Subject: Rear planetary gear carrier

We build automatic transmissions for cars. For the rear gear set we need a planetary gear carrier in one unit with its shaft, 150,000 a year. It is replaced whole when worn. The car is mid-priced, so cost counts, but a failure strands the driver.

In low gear, with the ring gear held, the shaft's spline carries 650 N m at up to 1,450 rpm. With the gear set locked, everything turns together at up to 6,000 rpm. The unit runs in transmission fluid, from -40 to 120 °C, and may weigh 4 kg at most.

Fluid at up to 3 bar enters the shaft's front end. It must reach every pinion bearing through holes at least 2 mm wide, so that wear debris can't block them. It also passes on to the next shaft, whose 20 mm bore takes our rear tip with little leakage.

The neighbours are fixed. Positions are from the front tip of the shaft, which is 240 mm long.
- Bushes: 25.10 mm at 2 to 12, 30.55 at 104 to 124, 21.60 at 216 to 226.
- Clutch hub at 18 to 47: 26 teeth, module 1, 25 degrees, shift +1, bore 26.5, space 2.36 on the 26 mm circle; side fit, ISO 4156 class 6e.
- Sun: 26 teeth, left-hand, shift +0.91, root 42.0, tips 48.4. It slides on from the front, runs on the middle journal and thrusts rearward at 176.8.
- Ring: 82 teeth, right-hand, shift +0.29.
- Both gears: normal module 1.5, 20 degrees, helix 25 degrees, centre distance 45.5.
- The carrier's body must stay under 130 mm across, inside the ring, and between 135 and 196. The next thrust bearing runs against a face at 196.

The maker is a forging, pressing and gear-cutting shop. It can't roll splines, and it can't shave or grind tooth flanks.

---

**What the gear set does to the carrier**

With the ring held, the ratio is 1 + 82/26 = 4.15. At 1,450 rpm the pinions turn on their pins at 1,450 × 82/27 = 4,400 rpm. With the set locked they stand still on their pins, but each pinion with its needles, about 0.26 kg, pulls outward with 0.26 × 628² × 0.0455 = 4.7 kN.

Full torque puts 650 / 0.0455 / 4 = 3.57 kN on each of four pins. The helix adds a tilt. The sun and ring each push 1.79 × tan 25° = 0.83 kN along the axis, in opposite directions and 44.7 mm apart, which makes 37 N m. The bearing has to resist that couple as well as the straight load.

**Choices that fix the layout**

| Question | Taken | Alternative | Why it loses |
|---|---|---|---|
| Pinions | Four, evenly spaced; (26 + 82)/4 is whole | Three | 4.76 kN a pin; needle life falls to (3/4)^(10/3) = 38% |
| | | Six | Centres 45.5 apart, tips 48.2 across: they collide |
| Pinion teeth | 27, shift +0.3 | 28 | Needs a shift of about -0.3 at these centres, so thinner roots; shares a factor of 2 with both mates, so the same teeth keep meeting |
| Pin support | A wall at each end | Rear wall only | 3.57 kN at 21.25 mm from the middle of an 8 mm seat gives 22 + 356 = 378 MPa, above S355's yield |
| Shaft and rear wall | Two pieces, pressed and welded | One forging | The 8 mm wall alone needs 161 mm of 27.5 bar, 5.9 diameters, to be upset; a single blow gathers about 2.3 |
| Front wall and legs | One pressed cup | Forged and milled | 600,000 windows a year to mill instead of trim |

The separate shaft's seat, head and boss need only about 1.7 diameters of bar. The split also leaves the flange soft, for welding and staking, while the shaft is carburised.

**Getting 650 N m through a hollow shaft**

An 11 mm gallery runs from end to end. The shank is 27.5 mm. The spline must be hobbed, so the hob needs a neck to run out in: 25.4 mm across, just under the 25.5 root. This is the weakest section: 650,000 × 12.7 / 39,400 = 209 MPa in shear.

The spline teeth bear between the hub's 26.5 bore and their own 28.05 tips. Over the 29 mm that the hub covers, the mean pressure is 650,000 / (13.64 × 26 × 0.775 × 29) = 82 MPa. Thinned to 2.234 to 2.287 mm on the 26 mm circle, they keep at least 0.04 mm of play in the hub.

The flange is pressed on a 44.06 h5 seat, against a 57.5 mm head, and welded through the butt face. That weld runs from 45.2 to 57.5 mm and sees 28 MPa at its outside. The head's weld face must be kept free of carburised case, or it can crack.

The cage carries about half the torque, through four legs. Its welds are 3.6 mm deep and about 38 mm long each, and their mean shear is about 10 MPa. Each leg passes 1.42 kN from the front wall, 28 mm ahead of its weld, so bending adds at most 1,420 × 28 / (3.6 × 38² / 6) = 46 MPa at the weld's ends.

**Pinions that tilt**

Each pinion runs on two needle rows, K 20x26x13, with a 4.5 mm spacer between them. The row centres are 17.5 mm apart, so the tilt adds 37 / 0.0175 = 2.1 kN to a row, at right angles to its 1.8 kN share: about 2.8 kN in all. The ground bore of the pinion and the ground pin are the raceways, which saves two rings and leaves 7.9 mm of rim under the tooth roots.

The walls stand 34.5 mm apart. A 31 mm pinion, two 0.5 mm steel washers and two 1 mm bronze washers leave 0.5 mm of end float. The weld should draw in about 0.1 of that; with all tolerances it stays within 0.22 to 0.58 mm. A tab keeps each bronze washer still, so the sliding is between steel and bronze.

**Oil, and one hole with two jobs**

From the gallery, oil passes a 3 mm cross hole into a groove under the flange, and then four 2.9 mm ways to the pins. Each way is drilled from the rim. Its outer end is reamed for a 3 mm dowel, which locks the pin and plugs the hole. In the pin, oil runs along a 4.7 mm drilling and leaves outward through a 2.5 mm port between the needle rows.

At the rear tip a split PTFE ring seals in the 20 mm bore. It stays with the bore, and the side of its groove can rub on it at up to 6.2 m/s at 6,000 rpm, too fast for a rubber ring.

**How each piece is made**

| Piece | Material | Process | What it asks of the shape |
|---|---|---|---|
| Shaft | 16MnCr5 | Cold-forge, turn, hob, drill, carburise, grind | Centres at both ends, hob run-out |
| Flange | S355 | Forge, turn, mill, drill | Open dish |
| Cage | S355 plate, 5 mm | Blank, draw, pierce, turn leg ends | One thickness, rounded bends |
| Pinion | 16MnCr5 | Forge, turn, hob in two cuts, carburise, polish flanks, grind bore and hubs | Hubs proud of the teeth |
| Pinion pin | 100Cr6 | Turn, drill, harden through, grind centreless | All holes before hardening |
| Row spacer | Sintered steel | Press, sinter, tumble | Plain ring |
| Steel washer | Tool steel O1 | Stamp, harden, grind | Flat |
| Bronze washer | Phosphor bronze | Progressive die | Bend radius of two thicknesses |
| Seal ring | Carbon-filled PTFE | Turn from tube, slit | Slanted joint |

Bought: needle cages, a unitised 31 x 42 x 3.5 thrust bearing for the sun, 3 x 10 dowels and 5 mm soft steel balls.

**Building it from the inside out**

1. Press the shaft into the flange from behind and weld it. Set the cage on the flange's spigot and weld its legs.
2. Locate on the front and main journals and bore all eight pin seats in line. The welds can then no longer shift them. Wash and oil.
3. Press on the sun's thrust bearing through the cage's 57.5 mm opening.
4. Grease the bronze washers to the walls. Slide each pinion in through its window with needles and spacer, then the steel washers beside it.
5. Press the ball into the pin, push the pin through, drive the dowel and stake the rim.
6. Spring on the seal ring.

**Against the brief**

- 650 N m: met as a steady load, by the 209 MPa at the weakest section, about two thirds of the core's estimated yield in shear. Little is left for shocks. Fatigue isn't shown: stress peaks near 4 × 122 = 490 MPa at the collar's oil holes, so it must be worked out there and at the spline roots, then tested.
- 1,450 rpm at full torque: needle life is to be tested. The estimate is only 290 to 770 hours, and about 140 for a pinion that takes a quarter more than its share. The buyer must say how many hours it has to last; beyond 140, the rows need more needles, without cages, or longer ones in a wider pinion and carrier, as they already fill 30.5 of the pinion's 31 mm. The sun's thrust bearing takes 4 × 0.83 = 3.3 kN; its life is still to be worked out. Flank pressure is about 640 MPa if the load spreads evenly, but tilt and hardening distortion can bring it close to the limit of 1,500, so the 0.01 mm crown must be calculated for both.
- 6,000 rpm: to be tested. The unit isn't balanced after boring; that step must be added. A dowel of 0.55 g pulls with about 12 N, and the staked lips catch it by only 0.125 mm a side.
- Mass: met, 3.6 kg of 4 (shaft 1.0, flange 0.65, cage 0.45, pinions 0.95, pins 0.4, rest 0.15).
- Room: met. The body is 123.55 mm across, under 130, and runs from 140.4 to 196, within 135 to 196; the length is 240.
- Bushes, hub, sun and ring: met by size. The journals pass their bushes by 1 mm or more at each end, the spline is full from 17.6 to 47.7, the sun's bearing starts at 176.8, and the pinion's +0.3 suits both gears at 45.5. Hardening distortion stays in the flanks, so expect about gear grade 8; noise is to be tested.
- Oil ways to the pinions: met as far as the outlets, with 2.5 mm at the narrowest. Two of the pins are fed only through the groove under the flange, though from both sides, so it is 3.4 mm wide and 2.5 deep; at 1.5 deep it would miss the 2 mm by 0.5. Past the outlet, the gap under the spacer is only 0.8 mm, where debris can still lodge; the spacer needs a 24 mm bore, so a thin steel tube.
- Leakage at the rear tip, and -40 to 120 °C: to be tested.
- 150,000 a year: not shown yet. Hobbing the spline takes an estimated 6.6 minutes, or about three machines on three shifts; 600,000 pinions in two cuts, the welds and the boring have yet to be timed.
- Cost: not costed.

design.py (build123d, millimetres) builds the pieces and their assembly, and ends with product, the parts list, where each made piece names the folder of its shop programs. Its other words: bodies: what moves as one, the first standing still; joins: how the copies of a body hold; joints: a tree, each at 0 in the pose drawn; flexible: thin and springy; order: each copy with the way it comes from, and how far; show: about six seconds of the product at work; stands: false if it is held, hung or bolted down; set: formed after fitting; hosted: borne by the machine named in part_of; part_of: the larger machine; yearly: how many are made in a year; spec: the ratings, loads, sizes and flows of such a product; tolerances: datums, sizes and fits that matter, by piece.

FILE: design.py
"""Rear planet carrier of an automatic transmission, in one unit with its shaft.

Each piece's axis is its Z. Shaft, flange and cage are measured from the shaft's
front tip, and their +X points at the first pinion.
"""
from math import acos, atan, cos, degrees, pi, radians, sin, tan

from build123d import *


# Shaft
LENGTH = 240
FRONT_D, FRONT_END = 25.1, 13  # front journal
MAIN_D, MAIN_Z = 30.55, (102.8, 125.5)  # journal for the sun's bush
REAR_D, REAR_Z = 21.6, (215, 227.3)  # rear journal
SHANK_D, NECK_D, STUB_D, TIP_NECK_D, TIP_D = 27.5, 24.2, 21, 18.8, 19.6
COLLAR_D, COLLAR_Z, RAMP, BLEND_R = 30.2, (76, 81.5), 2.6, 6  # the sun's bush passes over the collar
SPLINE_D, SPLINE_Z = 28.05, (15, 47.7)  # involute spline with shortened tips, for the clutch hub
SPLINE = dict(module=1, teeth=26, pressure_angle=25, shift=1, backlash=0.24)  # flanks at 25.5 to 33 degrees, teeth thinned to the middle of their class
HUB_SPACE = 2.36  # on the 26 reference circle; side fit, in a hub of 26.5 bore that is broached to the same base circle
SPLINE_PLAY, SPLINE_VARIATION, SPLINE_BAND = 0.04, 0.033, 0.053  # ISO 4156 class 6e: least play, room for errors of form, band of the tooth's thickness
SPLINE_ROOT_D, SPLINE_ROOT_R, SPLINE_FORM_D = 25.5, 0.5, 26.1
RELIEF_D, RELIEF_Z, RELIEF_R = 25.4, (49.2, 56), 2  # the spline is hobbed, not rolled, and the hob runs out in this neck
SPACE_END = RELIEF_Z[0] + 0.4
OIL_GROOVE, SEAL_GROOVE = (23, 4, 7.5), (17.2, 235, 237.2)  # diameter, from, to
BOSS_D, BOSS_Z = 46, 196  # seat for the race of the next thrust bearing
HEAD_D, HEAD_Z = 57.5, (189, 192)  # the flange seats against this head and is welded to it, 6 deep
SEAT_BORE, SEAT_D, PILOT_D, PILOT_R = 44, 44.06, 31.05, 1  # press seats of the flange and of the thrust bearing
GALLERY_D, CENTRE_D = 11, 13  # oil gallery with a 60 degree centre at each end
OIL_HOLE_D, OIL_HOLE_SINK, OIL_HOLE_ANGLE = 1.5, 2.3, -36
OIL_HOLES = [(5.75, 0, OIL_GROOVE[0]), (5.75, 90, OIL_GROOVE[0]), (79, 0, COLLAR_D),
             (113, 0, MAIN_D), (123, 90, MAIN_D), (212, 0, STUB_D)]  # z, turn, diameter crossed

# Carrier: the cage, welded to the four lugs of the flange
CARRIER_D, PINIONS, PIN_CIRCLE_R = 123.55, 4, 45.5
CAGE_Z, PLATE, WELD_Z, FLANGE_Z, BACK_Z = 140.4, 5, 171, 179.6, 187.6
SPOT_D, SPOT_DEPTH = 35, 0.3  # seat of the bronze washer; it leaves 0.5 of end float, of which the weld draws in 0.1
WALL_Z = CAGE_Z + PLATE - SPOT_DEPTH
WINDOW_W, WINDOW_R = 54, 4
SEAM_W, SEAM_DEPTH = 3.4, 0.25  # track of the electron beam weld
REGISTER_D, REGISTER_L, LUG_BORE = 115, 2.2, 109
HUB_FOOT_D, RECESS_Z = 61, FLANGE_Z + 0.7  # rear hub and seat of the thrust bearing
OPENING_D, DRAIN_D, DRAIN_R = 57.5, 10, 41
LEG_FOOT_R, LEG_SLOPE, BEND_R, EDGE_R = 57.5, 18, 4, 1  # a leg leaves the plate along a straight bend
LEG_HOLE_Z, LEG_HOLE_L, LEG_HOLE_W = 157, 12.5, 10
LEG_SINK_Z, LEG_SINK_D, LEG_SINK_TIP = 154.3, 11.5, 6  # chamfer round the front end of that hole
PIN_BORE, PIN_BORE_CHAMFER = 20, 0.8  # H7, reamed in line through both walls after all welds, located on the journals
LOCK_Z, LOCK_SUNK = 183.8, 1
LOCK_D, LOCK_L, LOCK_CHAMFER = 3, 10, 0.4  # dowel ISO 8734 in a reamed H7 hole, its length
LOCK_REAMED, FLANGE_WAY_D = 9, 2.9  # beyond its reamed mouth the hole is an oil way
STAKE_W, STAKE_L, STAKE_DEPTH, STAKE_PITCH = 1.2, 2, 0.2, 5.2
STAKE_GAP = 2.75  # across the hole's mouth, which the punch closes to an oval once the lock pin is home
FEED_GROOVE, FEED_HOLE_D = (SEAT_BORE - 5, LOCK_Z - 1.7, LOCK_Z + 1.7, 1), 3  # oil from the gallery to the flange

# Pinion, its pin and its bearing
GEAR = dict(module=1.5, teeth=27, pressure_angle=20, shift=0.3, backlash=0.1, helix=25)  # finish-cut to ISO 1328 grade 7; its crown of 0.01 is not drawn
SUN_TEETH, RING_TEETH = 26, 82  # the mates, shifted +0.91 and +0.29 for this pin circle; (26 + 82) / 4 is whole, so even spacing meshes
TIP_CIRCLE_D, FACE_W, TOOTH_CHAMFER = 48.2, 26.8, 0.4
PINION_W, PINION_HUB_D, BORE_CHAMFER = 31, 32, 0.4
MARKS, MARK_W, MARK_DEPTH = (6.6, 11.8), 0.4, 0.2  # identification grooves, from the middle
NEEDLE_D, NEEDLE_ROW, NEEDLES = 3, 13, 16  # needle cage K 20x26x13
PINION_BORE = PIN_BORE + 2 * NEEDLE_D + 0.007  # 26 G6, outer raceway; the needles have 0.01 to 0.03 of play
PINION_Z = (WALL_Z + FLANGE_Z) / 2
PIN_D, PIN_Z, PIN_L, PIN_CHAMFER = PIN_BORE, CAGE_Z + 0.1, 47, 0.6  # 20 h5, inner raceway of the K 20x26x13 and a push fit in the walls
HOLLOW_D, HOLLOW_DEPTH = 14, 9  # hollow in the pin's front end, its depth
PIN_WAY_D, PIN_WAY_DEPTH, PORT_D = 4.7, 44, 2.5  # oil drillings in the pin
LOCK_HOLE_D, LOCK_DEPTH = 3.1, 6.6  # seat of the lock pin
BALL_D, BALL_Z = 5, 15  # soft ball that plugs the pin's oil way
SPACER_D, SPACER_BORE, SPACER_W = 25.6, 21.6, 4.5
WASHER_D, WASHER_BORE, STEEL_T, BRONZE_T = 32.5, 20.2, 0.5, 1
WASHER_HOLES, WASHER_HOLE_D, WASHER_HOLE_R = 6, 2, 13
NOTCHES, NOTCH_W, NOTCH_L = 6, 1.2, 9  # oil slots, centred on the bronze washer's rim
TAB_W, TAB_R, TAB_L, TAB_BEND_R, TAB_ANGLE = 4, 19.5, 3.2, 2, 135
TAB_HOLE_D, TAB_HOLE_DEPTH = 6, 3.5
TAB_ROOT = TAB_R - BRONZE_T / 2 - TAB_BEND_R
TAB_X = PIN_CIRCLE_R + TAB_R * cos(radians(TAB_ANGLE))
TAB_Y = TAB_R * sin(radians(TAB_ANGLE))
THRUST_BORE, THRUST_D, THRUST_W, RACE_T = 31, 42, 3.5, 0.75  # inside the pinions' tips, and no larger than the sun's root circle
SEAL_D, SEAL_WALL, SEAL_W, SEAL_GAP, SCARF = 20.3, 1.2, 2, 0.9, 30  # free
SEAL_BORE, SEAL_JOINT = 20, (0.75, 0.97)  # the next shaft's bore, and the joint along the ring in a gauge of that size; 120 C closes it by 0.68 at most

AXIS_HEIGHT, CLOCK = 68.1, 15

# Duty
TORQUE = 650  # N m at the spline in low gear, with the ring held and the carrier at 1450 rpm at most
TOP_SPEED = 6000  # rpm with the set locked, when the pinions stand still on their pins

RIM_R, SEAM_D = CARRIER_D / 2, CARRIER_D - 2 * SEAM_DEPTH
PIN_ANGLES = [360 * i / PINIONS for i in range(PINIONS)]
LEG_ANGLES = [a + 180 / PINIONS for a in PIN_ANGLES]
ON_BASE = (Align.CENTER, Align.CENTER, Align.MIN)


def turned(outline):
    """Revolves an outline of (diameter, z) corners about Z; a third number rounds its corner."""
    with BuildPart() as body:
        with BuildSketch(Plane.XZ) as section:
            Polygon(*[(d / 2, z) for d, z, *_ in outline], align=None)
            for d, z, radius in (corner for corner in outline if len(corner) == 3):
                fillet(section.vertices().sort_by_distance((d / 2, z, 0))[0], radius)
        revolve(axis=Axis.Z)
    return body.part


def groove(d, z0, z1, *radius):
    """What a grooving tool takes out, down to diameter d; a radius rounds its corners."""
    return turned([(d, z0, *radius), (d + 8, z0), (d + 8, z1), (d, z1, *radius)])


def drilled(d, depth, point=140):
    """What a drill takes out along +Z; depth is that of the full diameter."""
    return turned([(0, 0), (d, 0), (d, depth), (0, depth + d / 2 / tan(radians(point / 2)))])


def radial(angle, r, z):
    """A plane that faces outward at this angle and radius; its x runs along the axis."""
    out = Vector(1, 0, 0).rotate(Axis.Z, angle)
    return Plane(out * r + Vector(0, 0, z), x_dir=(0, 0, 1), z_dir=out)


def pitch_radius(module, teeth, helix=0, **_):
    return module * teeth / cos(radians(helix)) / 2


def half_tooth(r, module, teeth, pressure_angle, shift, backlash, helix=0):
    """The angle from the middle of an involute tooth to its flank, at radius r."""
    pitch = pitch_radius(module, teeth, helix)
    slope = tan(radians(pressure_angle)) / cos(radians(helix))
    half = (pi * pitch / teeth + 2 * shift * module * slope - backlash) / (2 * pitch)
    roll = acos(min(pitch * cos(atan(slope)) / r, 1))
    return degrees(half + slope - atan(slope) - tan(roll) + roll)


def pinion_teeth(top_d):
    """Transverse section of the pinion, with a tooth on +X."""
    teeth, root = GEAR["teeth"], pitch_radius(**GEAR) - (1.25 - GEAR["shift"]) * GEAR["module"]
    radii = [root + (top_d / 2 - root) * i / 5 for i in range(6)]
    with BuildSketch() as wheel:
        with BuildLine():
            for i in range(teeth):
                up = [Vector(r, 0).rotate(Axis.Z, 360 * i / teeth - half_tooth(r, **GEAR)) for r in radii]
                down = [Vector(r, 0).rotate(Axis.Z, 360 * i / teeth + half_tooth(r, **GEAR)) for r in radii]
                Spline(up)
                RadiusArc(up[-1], down[-1], -top_d / 2)
                Spline(down)
                RadiusArc(down[0], up[0].rotate(Axis.Z, 360 / teeth), -root)
        make_face()
    return wheel.face()


def spline_flank(d):
    """Where a flank of the tooth space on +X crosses diameter d."""
    return Vector(d / 2, 0).rotate(Axis.Z, 180 / SPLINE["teeth"] - half_tooth(d / 2, **SPLINE))


def spline_space():
    """The tooth space on +X, open at both ends."""
    form, middle, top = (spline_flank(d) for d in (SPLINE_FORM_D, SHANK_D, SPLINE_D + 0.5))
    with BuildPart() as space:
        with BuildSketch(Plane.XY.offset(SPLINE_Z[0])):
            with BuildLine():
                RadiusArc((SPLINE_ROOT_D / 2, 0), form, SPLINE_ROOT_R)
                ThreePointArc(form, middle, top)
                Line(top, (top.X, 0))
                mirror(about=Plane.XZ)
            make_face()
        extrude(amount=SPACE_END - SPLINE_Z[0], dir=(0, 0, 1))
    return space.part


def window():
    """The room in which the first pinion stands."""
    with BuildPart() as room:
        with BuildSketch(radial(0, RIM_R + 5, FLANGE_Z)):
            RectangleRounded(FLANGE_Z - CAGE_Z - PLATE, WINDOW_W, WINDOW_R, align=(Align.MAX, Align.CENTER))
        extrude(amount=-24)
    return room.part


def shaft_hub(stock=0):
    """Outline of the seats for thrust bearing and flange, which are ground as one profile."""
    pilot, seat, face, head = PILOT_D + stock, SEAT_D + stock, RECESS_Z - stock / 2, HEAD_Z[0] - stock / 2
    return [(pilot, RECESS_Z - THRUST_W + stock), (pilot, face, PILOT_R), (seat - 1, face), (seat, face + 0.5),
            (seat, head - 0.4), (seat + 0.8, head), (HEAD_D, head)]


def shaft_front(stock=0):
    """Outline from the front tip to the head; stock is left on the ground diameters."""
    front, main = FRONT_D + stock, MAIN_D + stock
    return [(FRONT_D - 2, 0), (front, 1 + stock / 2), (front, FRONT_END - stock), (NECK_D, FRONT_END + 1),
            (NECK_D, SPLINE_Z[0]), (SPLINE_D, SPLINE_Z[0] + RAMP), (SPLINE_D, SPLINE_Z[1]),
            (RELIEF_D, RELIEF_Z[0], RELIEF_R), (RELIEF_D, RELIEF_Z[1] - RAMP, BLEND_R), (SHANK_D, RELIEF_Z[1]),
            (SHANK_D, COLLAR_Z[0] - RAMP, BLEND_R), (COLLAR_D, COLLAR_Z[0]),
            (COLLAR_D, COLLAR_Z[1]), (SHANK_D, COLLAR_Z[1] + RAMP, BLEND_R),
            (SHANK_D, MAIN_Z[0] - RAMP, BLEND_R), (main, MAIN_Z[0] + stock), (main, MAIN_Z[1] - stock), (SHANK_D, MAIN_Z[1] + RAMP),
            (SHANK_D, RECESS_Z - THRUST_W - 3, BLEND_R), *shaft_hub(stock)]


def shaft_rear(stock=0):
    """Outline from the rear tip to the head."""
    land, rear, boss = SEAL_GROOVE[1] - 1.2, REAR_D + stock, BOSS_Z + stock / 2
    return [(TIP_D - 3, LENGTH), (TIP_D, LENGTH - 1.5), (TIP_D, land), (TIP_NECK_D, land - 1.5), (TIP_NECK_D, REAR_Z[1] + 2.2),
            (rear, REAR_Z[1] - stock), (rear, REAR_Z[0] + stock), (STUB_D, REAR_Z[0] - 0.7), (STUB_D, boss, 1),
            (BOSS_D - 2 - stock, boss), (BOSS_D, BOSS_Z - 1), (BOSS_D, HEAD_Z[1] + 0.6), (BOSS_D + 1.2, HEAD_Z[1]),
            (HEAD_D - 1, HEAD_Z[1]), (HEAD_D, HEAD_Z[1] - 0.5)]


def make_shaft():
    centre = (CENTRE_D - GALLERY_D) / 2 / tan(radians(30))
    gallery = [(CENTRE_D, LENGTH), (GALLERY_D, LENGTH - centre), (GALLERY_D, centre), (CENTRE_D, 0)]
    with BuildPart() as shaft:
        add(turned(shaft_front() + shaft_rear()[::-1] + gallery))
        for sizes in (OIL_GROOVE, FEED_GROOVE, SEAL_GROOVE):
            add(groove(*sizes), mode=Mode.SUBTRACT)
        with PolarLocations(0, SPLINE["teeth"]):
            add(spline_space(), mode=Mode.SUBTRACT)
        with Locations(*[radial(OIL_HOLE_ANGLE + turn + side, d / 2, z) for z, turn, d in OIL_HOLES for side in (0, 180)]):
            CounterSinkHole(OIL_HOLE_D / 2, OIL_HOLE_SINK / 2, depth=(MAIN_D - GALLERY_D) / 2 + 1, counter_sink_angle=90)
        with Locations(radial(0, 0, LOCK_Z)):
            Hole(FEED_HOLE_D / 2, SEAT_D)
    return shaft.part


def flange_dish():
    """Outline from the lugs' tips in to the far end of the bore."""
    return [(LUG_BORE, WELD_Z - REGISTER_L + 0.2), (LUG_BORE, FLANGE_Z - 1.5), (LUG_BORE - 3, FLANGE_Z),
            (SEAT_BORE + 1, FLANGE_Z), (SEAT_BORE, FLANGE_Z + 0.5), (SEAT_BORE, HEAD_Z[0] - 0.6), (SEAT_BORE + 1.2, HEAD_Z[0])]


def flange_lip():
    """Outline from the lugs' tips, over the spigot that centres the cage, to the rim."""
    tip, spigot = flange_dish()[0][1], REGISTER_D - 0.1
    return [(spigot - 1, tip), (spigot, tip + 0.5), (spigot, WELD_Z), (SEAM_D, WELD_Z),
            (SEAM_D, WELD_Z + SEAM_W / 2 - SEAM_DEPTH), (CARRIER_D, WELD_Z + SEAM_W / 2)]


def flange_back():
    """Outline from the rim in to the hub."""
    return [(CARRIER_D, BACK_Z - 1), (CARRIER_D - 2, BACK_Z), (HUB_FOOT_D, BACK_Z), (HEAD_D, HEAD_Z[0])]


def stake_lips():
    """The two lips that staking raises in a lock pin's hole; they close down on the pin's chamfer."""
    with BuildPart() as lips:
        with BuildSketch(Plane.XY.offset(-STAKE_DEPTH / 2)):
            Rectangle(STAKE_L, LOCK_D + STAKE_W / 2)
            Ellipse(LOCK_D / 2, STAKE_GAP / 2, mode=Mode.SUBTRACT)
        extrude(amount=STAKE_DEPTH / 2 - LOCK_SUNK - LOCK_CHAMFER)
        add(Pos(Z=-LOCK_SUNK - LOCK_L) * make_lock_pin(), mode=Mode.SUBTRACT)
    return lips.part


def make_flange(staked=True):
    # A piece apart from the shaft, so that its dish can be turned and its oil ways drilled
    rim = [radial(a, RIM_R, LOCK_Z) for a in PIN_ANGLES]
    with BuildPart() as flange:
        add(turned(flange_dish()[::-1] + flange_lip() + flange_back()))
        with PolarLocations(0, PINIONS):
            add(window(), mode=Mode.SUBTRACT)
            with Locations((PIN_CIRCLE_R, 0, BACK_Z)):
                Hole(PIN_BORE / 2, BACK_Z - FLANGE_Z)
            with Locations((TAB_X, TAB_Y, BACK_Z)):
                Hole(TAB_HOLE_D / 2, BACK_Z - FLANGE_Z)
        with Locations(*rim):  # the lock pin's hole runs on to the shaft and brings oil to the pinion pin
            CounterBoreHole(FLANGE_WAY_D / 2, LOCK_D / 2, LOCK_REAMED, RIM_R - SEAT_BORE / 2 + 1)
            if staked:  # two punch marks push the rim over the lock pin
                with GridLocations(0, STAKE_PITCH, 1, 2):
                    Box(STAKE_L, STAKE_W, 2 * STAKE_DEPTH, mode=Mode.SUBTRACT)
                add(stake_lips())
    return flange.part


def cup(inset):
    """The pressed cup's outer face (inset 0) or inner face (inset PLATE), filled."""
    floor, depth = Plane.XY.offset(CAGE_Z + inset), WELD_Z - CAGE_Z + 10
    foot = LEG_FOOT_R - inset * tan(radians(45 - LEG_SLOPE / 2))
    with BuildPart(floor) as drum:
        Cylinder(RIM_R - inset, depth, align=ON_BASE)
        fillet(drum.edges().sort_by(Axis.Z)[0], EDGE_R)
    with BuildPart() as body:
        with BuildSketch(floor):
            Rectangle(2 * foot, 2 * foot, rotation=LEG_ANGLES[0])
        extrude(amount=depth, taper=-LEG_SLOPE)
        fillet(body.edges().group_by(Axis.Z)[0], BEND_R + PLATE - inset)
        add(drum, mode=Mode.INTERSECT)
    return body.part


def leg_end():
    """Turned outline of the legs, from the outside round to the register."""
    return [(CARRIER_D + 1, WELD_Z - SEAM_W / 2 - 0.5), (SEAM_D, WELD_Z - SEAM_W / 2 + SEAM_DEPTH),
            (SEAM_D, WELD_Z), (REGISTER_D + 0.8, WELD_Z), (REGISTER_D, WELD_Z - 0.4), (REGISTER_D, WELD_Z - REGISTER_L)]


def make_cage():
    with BuildPart() as cage:
        add(cup(0))
        add(cup(PLATE), mode=Mode.SUBTRACT)
        add(turned([(OPENING_D, CAGE_Z - 1), (CARRIER_D + 1, CAGE_Z - 1), *leg_end(), (OPENING_D, WELD_Z - REGISTER_L)]),
            mode=Mode.INTERSECT)
        with PolarLocations(0, PINIONS):
            add(window(), mode=Mode.SUBTRACT)
            with Locations((PIN_CIRCLE_R, 0, WALL_Z)):
                Cylinder(SPOT_D / 2, 1, align=ON_BASE, mode=Mode.SUBTRACT)
            with Locations((TAB_X, -TAB_Y, WALL_Z)):
                Hole(TAB_HOLE_D / 2, TAB_HOLE_DEPTH)
        with Locations(Plane(origin=(0, 0, CAGE_Z), x_dir=(1, 0, 0), z_dir=(0, 0, -1))):
            with PolarLocations(PIN_CIRCLE_R, PINIONS):
                CounterSinkHole(PIN_BORE / 2, PIN_BORE / 2 + PIN_BORE_CHAMFER, PLATE, 90)
            with PolarLocations(DRAIN_R, PINIONS, LEG_ANGLES[0]):
                Hole(DRAIN_D / 2, PLATE)
        with BuildSketch(*[radial(a, RIM_R, LEG_HOLE_Z) for a in LEG_ANGLES]):
            SlotOverall(LEG_HOLE_L, LEG_HOLE_W)
        extrude(amount=-2 * PLATE, mode=Mode.SUBTRACT)
        with Locations(*[radial(a, RIM_R, LEG_SINK_Z) for a in LEG_ANGLES]):
            CounterSinkHole(LEG_SINK_TIP / 2, LEG_SINK_D / 2, PLATE, 90)
    return cage.part


def pinion_half(stock=0):
    """Outline from the hub's face to the tooth tips, measured from the pinion's middle."""
    side = FACE_W / 2
    return [(PINION_HUB_D, PINION_W / 2 + stock), (PINION_HUB_D, side + 0.6), (PINION_HUB_D + 1.2, side),
            (TIP_CIRCLE_D - 2 * TOOTH_CHAMFER, side), (TIP_CIRCLE_D, side - TOOTH_CHAMFER)]


def make_pinion():
    half = [(PINION_BORE, PINION_W / 2 - BORE_CHAMFER), (PINION_BORE + 2 * BORE_CHAMFER, PINION_W / 2), *pinion_half()]
    reach = PINION_W + 2
    twist = degrees(reach * tan(radians(GEAR["helix"])) / pitch_radius(**GEAR))
    section = Pos(Z=-reach / 2) * Rot(Z=-twist / 2) * pinion_teeth(TIP_CIRCLE_D + 0.4)
    with BuildPart() as pinion:
        add(turned(half + [(d, -z) for d, z in half[::-1]]))
        for z in MARKS:
            add(groove(TIP_CIRCLE_D - 2 * MARK_DEPTH, z - MARK_W / 2, z + MARK_W / 2), mode=Mode.SUBTRACT)
        add(Solid.extrude_linear_with_rotation(section, (0, 0, 0), (0, 0, reach), twist), mode=Mode.INTERSECT)
    return pinion.part


def make_pinion_pin():
    """Its +X faces away from the shaft."""
    with BuildPart() as pin:
        Cylinder(PIN_D / 2, PIN_L, align=ON_BASE)
        chamfer(pin.edges().filter_by(GeomType.CIRCLE), PIN_CHAMFER)
        add([drilled(HOLLOW_D, HOLLOW_DEPTH), drilled(PIN_WAY_D, PIN_WAY_DEPTH)], mode=Mode.SUBTRACT)
        with Locations(radial(180, -PIN_D / 2, LOCK_Z - PIN_Z)):  # seat of the lock pin, and oil inlet opposite
            add([drilled(LOCK_HOLE_D, LOCK_DEPTH, 118), drilled(PORT_D, PIN_D, 118)], mode=Mode.SUBTRACT)
        with Locations(radial(0, PIN_D / 2, PINION_Z - PIN_Z)):  # oil outlet between the needle rows
            Hole(PORT_D / 2, PIN_D / 2)
    return pin.part


def ring(d, bore, width):
    with BuildPart() as part:
        with BuildSketch():
            Circle(d / 2)
            Circle(bore / 2, mode=Mode.SUBTRACT)
        extrude(amount=width)
    return part.part


def make_row_spacer():
    return ring(SPACER_D, SPACER_BORE, SPACER_W)


def make_steel_washer():
    with BuildPart() as washer:
        add(ring(PINION_HUB_D, WASHER_BORE, STEEL_T))
        with PolarLocations(WASHER_HOLE_R, WASHER_HOLES):
            Hole(WASHER_HOLE_D / 2)
    return washer.part

def make_bronze_washer():
    """Its back lies on z = 0, and the tab on +X reaches down into the wall."""
    with BuildPart() as washer:
        with BuildSketch():
            Circle(WASHER_D / 2)
            Rectangle(TAB_ROOT, TAB_W, align=(Align.MIN, Align.CENTER))
            Circle(WASHER_BORE / 2, mode=Mode.SUBTRACT)
            with PolarLocations(WASHER_D / 2, NOTCHES, 180 / NOTCHES):
                SlotOverall(NOTCH_L, NOTCH_W, mode=Mode.SUBTRACT)
        extrude(amount=BRONZE_T)
        end = washer.faces().sort_by(Axis.X)[-1]
        revolve(end, Axis((TAB_ROOT, 0, -TAB_BEND_R), (0, 1, 0)), 90)
        extrude(washer.faces().sort_by(Axis.Z)[0], amount=TAB_L - TAB_BEND_R)
    return washer.part


def make_seal_ring():
    with BuildPart() as seal:
        add(ring(SEAL_D, SEAL_D - 2 * SEAL_WALL, SEAL_W))
        with Locations((SEAL_D / 2, 0, SEAL_W / 2)):
            Box(4 * SEAL_WALL, 4 * SEAL_W, SEAL_GAP, rotation=(SCARF, 0, 0), mode=Mode.SUBTRACT)
    return seal.part


def make_needle_cage():
    with BuildPart() as cage:
        add(ring(PINION_BORE - 1.2, PIN_BORE + 2, NEEDLE_ROW))
        with Locations((0, 0, NEEDLE_ROW / 2)), PolarLocations((PIN_BORE + NEEDLE_D) / 2, NEEDLES):
            Cylinder(NEEDLE_D / 2, NEEDLE_ROW - 3)
    return cage.part


def make_thrust_bearing():
    """The rear race. Its sleeve is pressed on the shaft, and the sleeve's flared end keeps the bearing together."""
    sleeve, track = THRUST_BORE + 1.2, THRUST_W - RACE_T
    return turned([(THRUST_BORE, 0.3), (sleeve + 0.8, 0.3), (sleeve, RACE_T), (sleeve, track), (THRUST_D, track),
                   (THRUST_D, THRUST_W), (THRUST_BORE, THRUST_W, PILOT_R + 0.2)])


def make_sun_race():
    """The thrust bearing's front race, with the cage of needles."""
    bore, track = THRUST_BORE + 1.5, THRUST_W - RACE_T
    return turned([(bore + 1.4, 0), (THRUST_D, 0), (THRUST_D, RACE_T), (THRUST_D - 1, RACE_T), (THRUST_D - 1, track),
                   (bore, track), (bore, RACE_T)])


def make_lock_pin():
    with BuildPart() as pin:
        Cylinder(LOCK_D / 2, LOCK_L, align=ON_BASE)
        chamfer(pin.edges().filter_by(GeomType.CIRCLE), LOCK_CHAMFER)
    return pin.part


def make_oil_plug():
    """The ball as pressed in: the hard pin flattens a band round it."""
    with BuildPart() as ball:
        Sphere(BALL_D / 2)
        Cylinder(PIN_WAY_D / 2, 2 * BALL_D, mode=Mode.INTERSECT)
    return ball.part


CARRIER = Plane((0, 0, AXIS_HEIGHT), x_dir=(0, -cos(radians(CLOCK)), sin(radians(CLOCK))), z_dir=(1, 0, 0)).location
STATIONS = [CARRIER * Rot(Z=a) * Pos(PIN_CIRCLE_R, 0) for a in PIN_ANGLES]

if __name__ == "__main__":
    pinion, pin, spacer, needles = make_pinion(), make_pinion_pin(), make_row_spacer(), make_needle_cage()
    steel, bronze, lock, plug = make_steel_washer(), make_bronze_washer(), make_lock_pin(), make_oil_plug()
    rows = [Pos(Z=PINION_Z - SPACER_W / 2 - NEEDLE_ROW), Pos(Z=PINION_Z + SPACER_W / 2)]
    faces = [Pos(Z=PINION_Z - PINION_W / 2 - STEEL_T), Pos(Z=PINION_Z + PINION_W / 2)]
    walls = [Pos(Z=WALL_Z) * Rot(Z=-TAB_ANGLE), Pos(Z=FLANGE_Z) * Rot(Z=TAB_ANGLE) * Rot(X=180)]
    assembly = Compound(children=[
        CARRIER * make_shaft(),  # Shaft-1
        CARRIER * make_flange(),  # Flange-1
        CARRIER * make_cage(),  # Cage-1
        *[s * Pos(Z=PINION_Z) * pinion for s in STATIONS],  # Pinion
        *[s * Pos(Z=PIN_Z) * pin for s in STATIONS],  # Pinion pin
        *[s * Pos(Z=PIN_Z + BALL_Z) * plug for s in STATIONS],  # Oil plug
        *[s * row * needles for s in STATIONS for row in rows],  # Needle cage
        *[s * Pos(Z=PINION_Z - SPACER_W / 2) * spacer for s in STATIONS],  # Row spacer
        *[s * face * steel for s in STATIONS for face in faces],  # Steel washer
        *[s * wall * bronze for s in STATIONS for wall in walls],  # Bronze washer
        *[CARRIER * radial(a, RIM_R - LOCK_SUNK - LOCK_L, LOCK_Z).location * lock for a in PIN_ANGLES],  # Lock pin
        CARRIER * Pos(Z=RECESS_Z - THRUST_W) * make_thrust_bearing(),  # Thrust bearing-1
        CARRIER * Pos(Z=RECESS_Z - THRUST_W) * make_sun_race(),  # Sun race-1
        CARRIER * Pos(Z=SEAL_GROOVE[1] + SEAL_W) * Rot(Z=-10) * Rot(X=180) * make_seal_ring(),  # Seal ring-1
    ])

AXIAL, FORWARD = [1, 0, 0], [-1, 0, 0]
NUMBERS = range(1, PINIONS + 1)
OUTWARD = {n: list(s.x_axis.direction) for n, s in zip(NUMBERS, STATIONS)}


def point(place, x=0, y=0, z=0):
    return list((place * Pos(x, y, z)).position)


def station_steps(n):
    """Bronze washers against the walls, the loaded pinion through its window, a steel washer in beside each hub, then the pin and its lock."""
    front, rear, out = 2 * n - 1, 2 * n, [60 * v for v in OUTWARD[n]]
    return [
        {"put": [f"Bronze washer-{front}"], "path": [[5, 0, 0], out]},
        {"put": [f"Bronze washer-{rear}"], "path": [[-5, 0, 0], out]},
        {"group": f"pinion {n}", "steps": [
            {"put": [f"Pinion-{n}"]},
            {"put": [f"Needle cage-{front}"], "from": FORWARD, "travel": 20},
            {"put": [f"Row spacer-{n}"], "from": AXIAL, "travel": 25},
            {"put": [f"Needle cage-{rear}"], "from": AXIAL, "travel": 20}]},
        {"put": [f"@pinion {n}"], "from": OUTWARD[n], "travel": 50},
        *[{"put": [f"Steel washer-{k}"], "from": OUTWARD[n], "travel": 50} for k in (rear, front)],
        {"group": f"pin {n}", "steps": [
            {"put": [f"Pinion pin-{n}"]},
            {"put": [f"Oil plug-{n}"], "from": FORWARD, "travel": 25}]},
        {"put": [f"@pin {n}"], "from": FORWARD, "travel": 55},
        {"put": [f"Lock pin-{n}"], "from": OUTWARD[n], "travel": 20},
    ]


def pin_seats(z, **limits):
    return [{"at": point(Rot(Z=a), x=PIN_CIRCLE_R, z=z), "size": "H7", **limits} for a in PIN_ANGLES]


def washer_seat(z, angle=0):
    return {"at": point(Rot(Z=angle), x=PIN_CIRCLE_R - WASHER_HOLE_R, z=z), "place": 0.03}


def scarf_face(side):
    return point(Pos(SEAL_D / 2 - SEAL_WALL / 2, 0, SEAL_W / 2) * Rot(X=SCARF), z=side * SEAL_GAP / 2)


def width_limits(r, z0, z1, limit, *more):
    """Limits of a piece whose width sets an end float."""
    return {"general": "ISO 2768-mK", "datums": [[r, 0, z0]], "features": [{"at": [r, 0, z1], "place": limit}, *more]}


def spin(carrier):
    """With the ring gear held, the sun runs ahead and the pinions roll backward."""
    return {"carrier": carrier, "sun race": carrier * RING_TEETH / SUN_TEETH,
            **{f"pinion {n}": -carrier * RING_TEETH / GEAR["teeth"] for n in NUMBERS}}


THRUST_BEARING = {"bought": "unitised needle thrust bearing with two races, 31 x 42 x 3.5", "material": "bearing steel 100Cr6", "finish": "steel"}
SEAM = point(Rot(Z=LEG_ANGLES[0]), x=RIM_R - 2, z=WELD_Z)
REGISTER = point(Rot(Z=LEG_ANGLES[0]), x=REGISTER_D / 2, z=WELD_Z - 1)
# The seats of both walls are one pattern, placed after welding from the common axis of the two journals on which they are bored
WELDMENT = {"datums_on": "Shaft", "datums": [[MAIN_D / 2, 0, MAIN_Z[0] + 3], [FRONT_D / 2, 0, FRONT_END - 2]],
            "features": [*pin_seats(WALL_Z - 1, position=0.04), *pin_seats(FLANGE_Z + 1, position=0.04)]}
GO_RING = HUB_SPACE - SPLINE_PLAY
SEAL_OUTSIDE = [-SEAL_D / 2, 0, SEAL_W / 2]

product = {
    "name": "Planet carrier with shaft for an automatic car transmission",
    "yearly": 150000,
    "part_of": "automatic transmission",
    "stands": False,
    "pieces": {
        "Shaft": {"folder": "shaft", "material": "case-hardening steel 16MnCr5", "finish": "dark grey steel"},
        # Flange and cage run in transmission fluid inside the closed case; until then, rust-preventive oil and a VCI bag keep them bright
        "Flange": {"folder": "flange", "material": "structural steel S355", "finish": "steel", "set": True},
        "Cage": {"folder": "cage", "material": "structural steel S355", "finish": "steel"},  # in its cold-forming grade S355MC
        "Pinion": {"folder": "pinion", "material": "case-hardening steel 16MnCr5", "finish": "dark grey steel"},
        "Pinion pin": {"folder": "pinion_pin", "material": "bearing steel 100Cr6", "finish": "steel"},
        "Row spacer": {"folder": "row_spacer", "material": "sintered steel", "finish": "steel"},
        "Steel washer": {"folder": "steel_washer", "material": "tool steel O1", "finish": "steel"},
        "Bronze washer": {"folder": "bronze_washer", "material": "phosphor bronze", "finish": "bronze"},
        "Seal ring": {"folder": "seal_ring", "material": "PTFE", "finish": "black plastic", "flexible": True},  # carbon-filled
        "Needle cage": {"bought": "needle roller and cage assembly K 20x26x13", "material": "bearing steel 100Cr6", "finish": "steel"},
        "Thrust bearing": THRUST_BEARING,
        "Sun race": THRUST_BEARING,
        "Lock pin": {"bought": "hardened dowel pin 3 m6 x 10, steel, ISO 8734", "material": "steel", "finish": "steel"},
        "Oil plug": {"bought": "unhardened steel ball, 5 mm", "material": "steel", "finish": "steel"},
    },
    "bodies": {"transmission": ["Seal ring-1"],  # the ring stands still with the bore that it seals
               "carrier": ["Shaft-1", "Flange-1", "Cage-1", "Thrust bearing-1",
                           *[f"{name}-{n}" for name in ("Pinion pin", "Oil plug", "Lock pin") for n in NUMBERS],
                           *[f"Bronze washer-{n + 1}" for n in range(2 * PINIONS)]],
               "sun race": ["Sun race-1"],
               **{f"pinion {n}": [f"Pinion-{n}", f"Row spacer-{n}",  # spacer, needles and washers float at their own speeds
                                  *[f"{name}-{k}" for name in ("Needle cage", "Steel washer") for k in (2 * n - 1, 2 * n)]]
                  for n in NUMBERS}},
    "joins": [["Cage-1", "Flange-1", "weld"],  # electron beam, across each leg
              ["Shaft-1", "Flange-1", "press"],
              ["Shaft-1", "Flange-1", "weld"],  # electron beam, round the shaft's head and through the whole butt face
              ["Shaft-1", "Thrust bearing-1", "press"],
              *[[f"Oil plug-{n}", f"Pinion pin-{n}", "press"] for n in NUMBERS],  # 0.3 tight; the ball is drawn as squeezed
              *[["Flange-1", f"Lock pin-{n}", "stake"] for n in NUMBERS]],  # m6 in H7 plugs the hole, the stake retains it
    "joints": [{"name": "carrier", "type": "hinge", "on": "transmission", "moves": "carrier",
                "at": point(CARRIER, z=sum(MAIN_Z) / 2), "axis": AXIAL, "hosted": True},  # in three bushes of the transmission
               {"name": "sun race", "type": "hinge", "on": "carrier", "moves": "sun race",
                "at": point(CARRIER, z=RECESS_Z - THRUST_W / 2), "axis": AXIAL},
               *[{"name": f"pinion {n}", "type": "hinge", "on": "carrier", "moves": f"pinion {n}",
                  "at": point(s, z=PINION_Z), "axis": AXIAL} for n, s in zip(NUMBERS, STATIONS)]],
    "order": [{"put": ["Flange-1"]},
              {"put": ["Shaft-1"], "from": AXIAL, "travel": 200},
              {"put": ["Cage-1"], "from": FORWARD, "travel": 180},  # clocked by its pilot holes; the pin seats are bored after this weld
              {"put": ["Thrust bearing-1", "Sun race-1"], "from": FORWARD, "travel": 190},
              *[step for n in NUMBERS for step in station_steps(n)],
              {"put": ["Seal ring-1"], "from": AXIAL, "travel": 10}],
    "show": [{"move": spin(360), "seconds": 6, "steady": True}],  # the transmission's sun and ring couple these joints
    "tolerances": {
        "Shaft": {"general": "ISO 2768-mK", "datums": [[(THRUST_BORE + THRUST_D) / 4, 0, RECESS_Z], [MAIN_D / 2, 0, MAIN_Z[0] + 3]],
                  "features": [{"at": [SEAT_D / 2, 0, BACK_Z], "size": "h5", "position": 0.02},
                               {"at": [PILOT_D / 2, 0, RECESS_Z - 2], "size": "h6"},
                               {"at": [HEAD_D / 2 - 2, 0, HEAD_Z[0]], "place": 0.03},
                               {"at": [MAIN_D / 2, 0, MAIN_Z[0] + 3], "size": "h6", "ra": 0.4},
                               *[{"at": [d / 2, 0, z], "size": "h6", "position": 0.02, "ra": 0.4}
                                 for d, z in ((FRONT_D, FRONT_END - 2), (REAR_D, REAR_Z[0] + 3))],
                               {"at": [SEAL_GROOVE[0] / 2, 0, SEAL_GROOVE[1] + 1], "size": "h10"},
                               *[{"at": [SEAL_GROOVE[0] / 2 + 0.5, 0, z], "place": 0.03, "ra": 0.8} for z in SEAL_GROOVE[1:]],
                               {"at": point(Rot(Z=180 / SPLINE["teeth"]), x=SPLINE_D / 2, z=sum(SPLINE_Z) / 2), "size": "js10", "position": 0.1}],
                  "spline": {"class": "ISO 4156 6e, after hardening", "runout": 0.1, "go_ring": round(GO_RING, 3),  # thicknesses on the reference circle
                             "tooth": [round(GO_RING - SPLINE_VARIATION - less, 3) for less in (SPLINE_BAND, 0)]}},
        "Flange": {"general": "ISO 2768-mK", "datums": [SEAM, [SEAT_BORE / 2, 0, BACK_Z]],
                   "features": [{"at": [SEAT_BORE / 2, 0, BACK_Z], "size": "H7"}, {"at": REGISTER, "size": "h8"},
                                washer_seat(FLANGE_Z), *pin_seats(FLANGE_Z + 1)], "weldment": WELDMENT},
        "Cage": {"general": "ISO 2768-mK", "datums": [SEAM, REGISTER],
                 "features": [{"at": REGISTER, "size": "H8"}, *[washer_seat(WALL_Z, a) for a in PIN_ANGLES], *pin_seats(WALL_Z - 1)],
                 "weldment": WELDMENT},
        "Pinion": width_limits(PINION_HUB_D / 2 - 1, -PINION_W / 2, PINION_W / 2, 0.02,
                               {"at": [PINION_BORE / 2, 0, 0], "size": "H6", "ra": 0.2}),
        "Pinion pin": {"general": "ISO 2768-mK", "features": [{"at": [0, PIN_D / 2, PIN_L / 2], "size": "h5", "ra": 0.2}]},
        "Steel washer": width_limits(PINION_HUB_D / 2 - 1, STEEL_T, 0, 0.01),
        "Bronze washer": width_limits(WASHER_HOLE_R, 0, BRONZE_T, 0.025),
        "Seal ring": {"general": "ISO 2768-mK", "datums": [[SEAL_WALL / 2 - SEAL_D / 2, 0, SEAL_W], SEAL_OUTSIDE, scarf_face(-1)],
                      "features": [{"at": [SEAL_WALL / 2 - SEAL_D / 2, 0, 0], "place": 0.04},
                                   {"at": SEAL_OUTSIDE, "size": [-0.02, 0.02]},
                                   {"at": [SEAL_WALL - SEAL_D / 2, 0, SEAL_W / 2], "size": [-0.04, 0.04], "position": 0.04},
                                   {"at": scarf_face(1), "place": 0.02}],
                      "gauge": {"bore": SEAL_BORE, "joint": SEAL_JOINT, "wall": [round(SEAL_WALL + off, 2) for off in (-0.05, 0.05)]}},
        "together": [["Flange", "Cage"]]},
    "spec": {"size": [LENGTH, None, None], "grams": 3600, "use": "vehicle", "celsius": [-40, 120], "rpm": TOP_SPEED,
             "loads": [{"joint": "carrier", "newton_metres": TORQUE},  # from the spline to the four pins; the stub carries none
                       {"on": "Pinion pin-1", "newtons": round(1000 * TORQUE / PIN_CIRCLE_R / PINIONS),
                        "way": list(STATIONS[0].y_axis.direction), "at": point(STATIONS[0], z=PINION_Z)}],
             "flows": [{"of": "oil", "bar": 3, "in": point(CARRIER, z=3), "out": point(s, x=PIN_D / 2 - 1, z=PINION_Z), "bore": 2}
                       for s in STATIONS]},
}
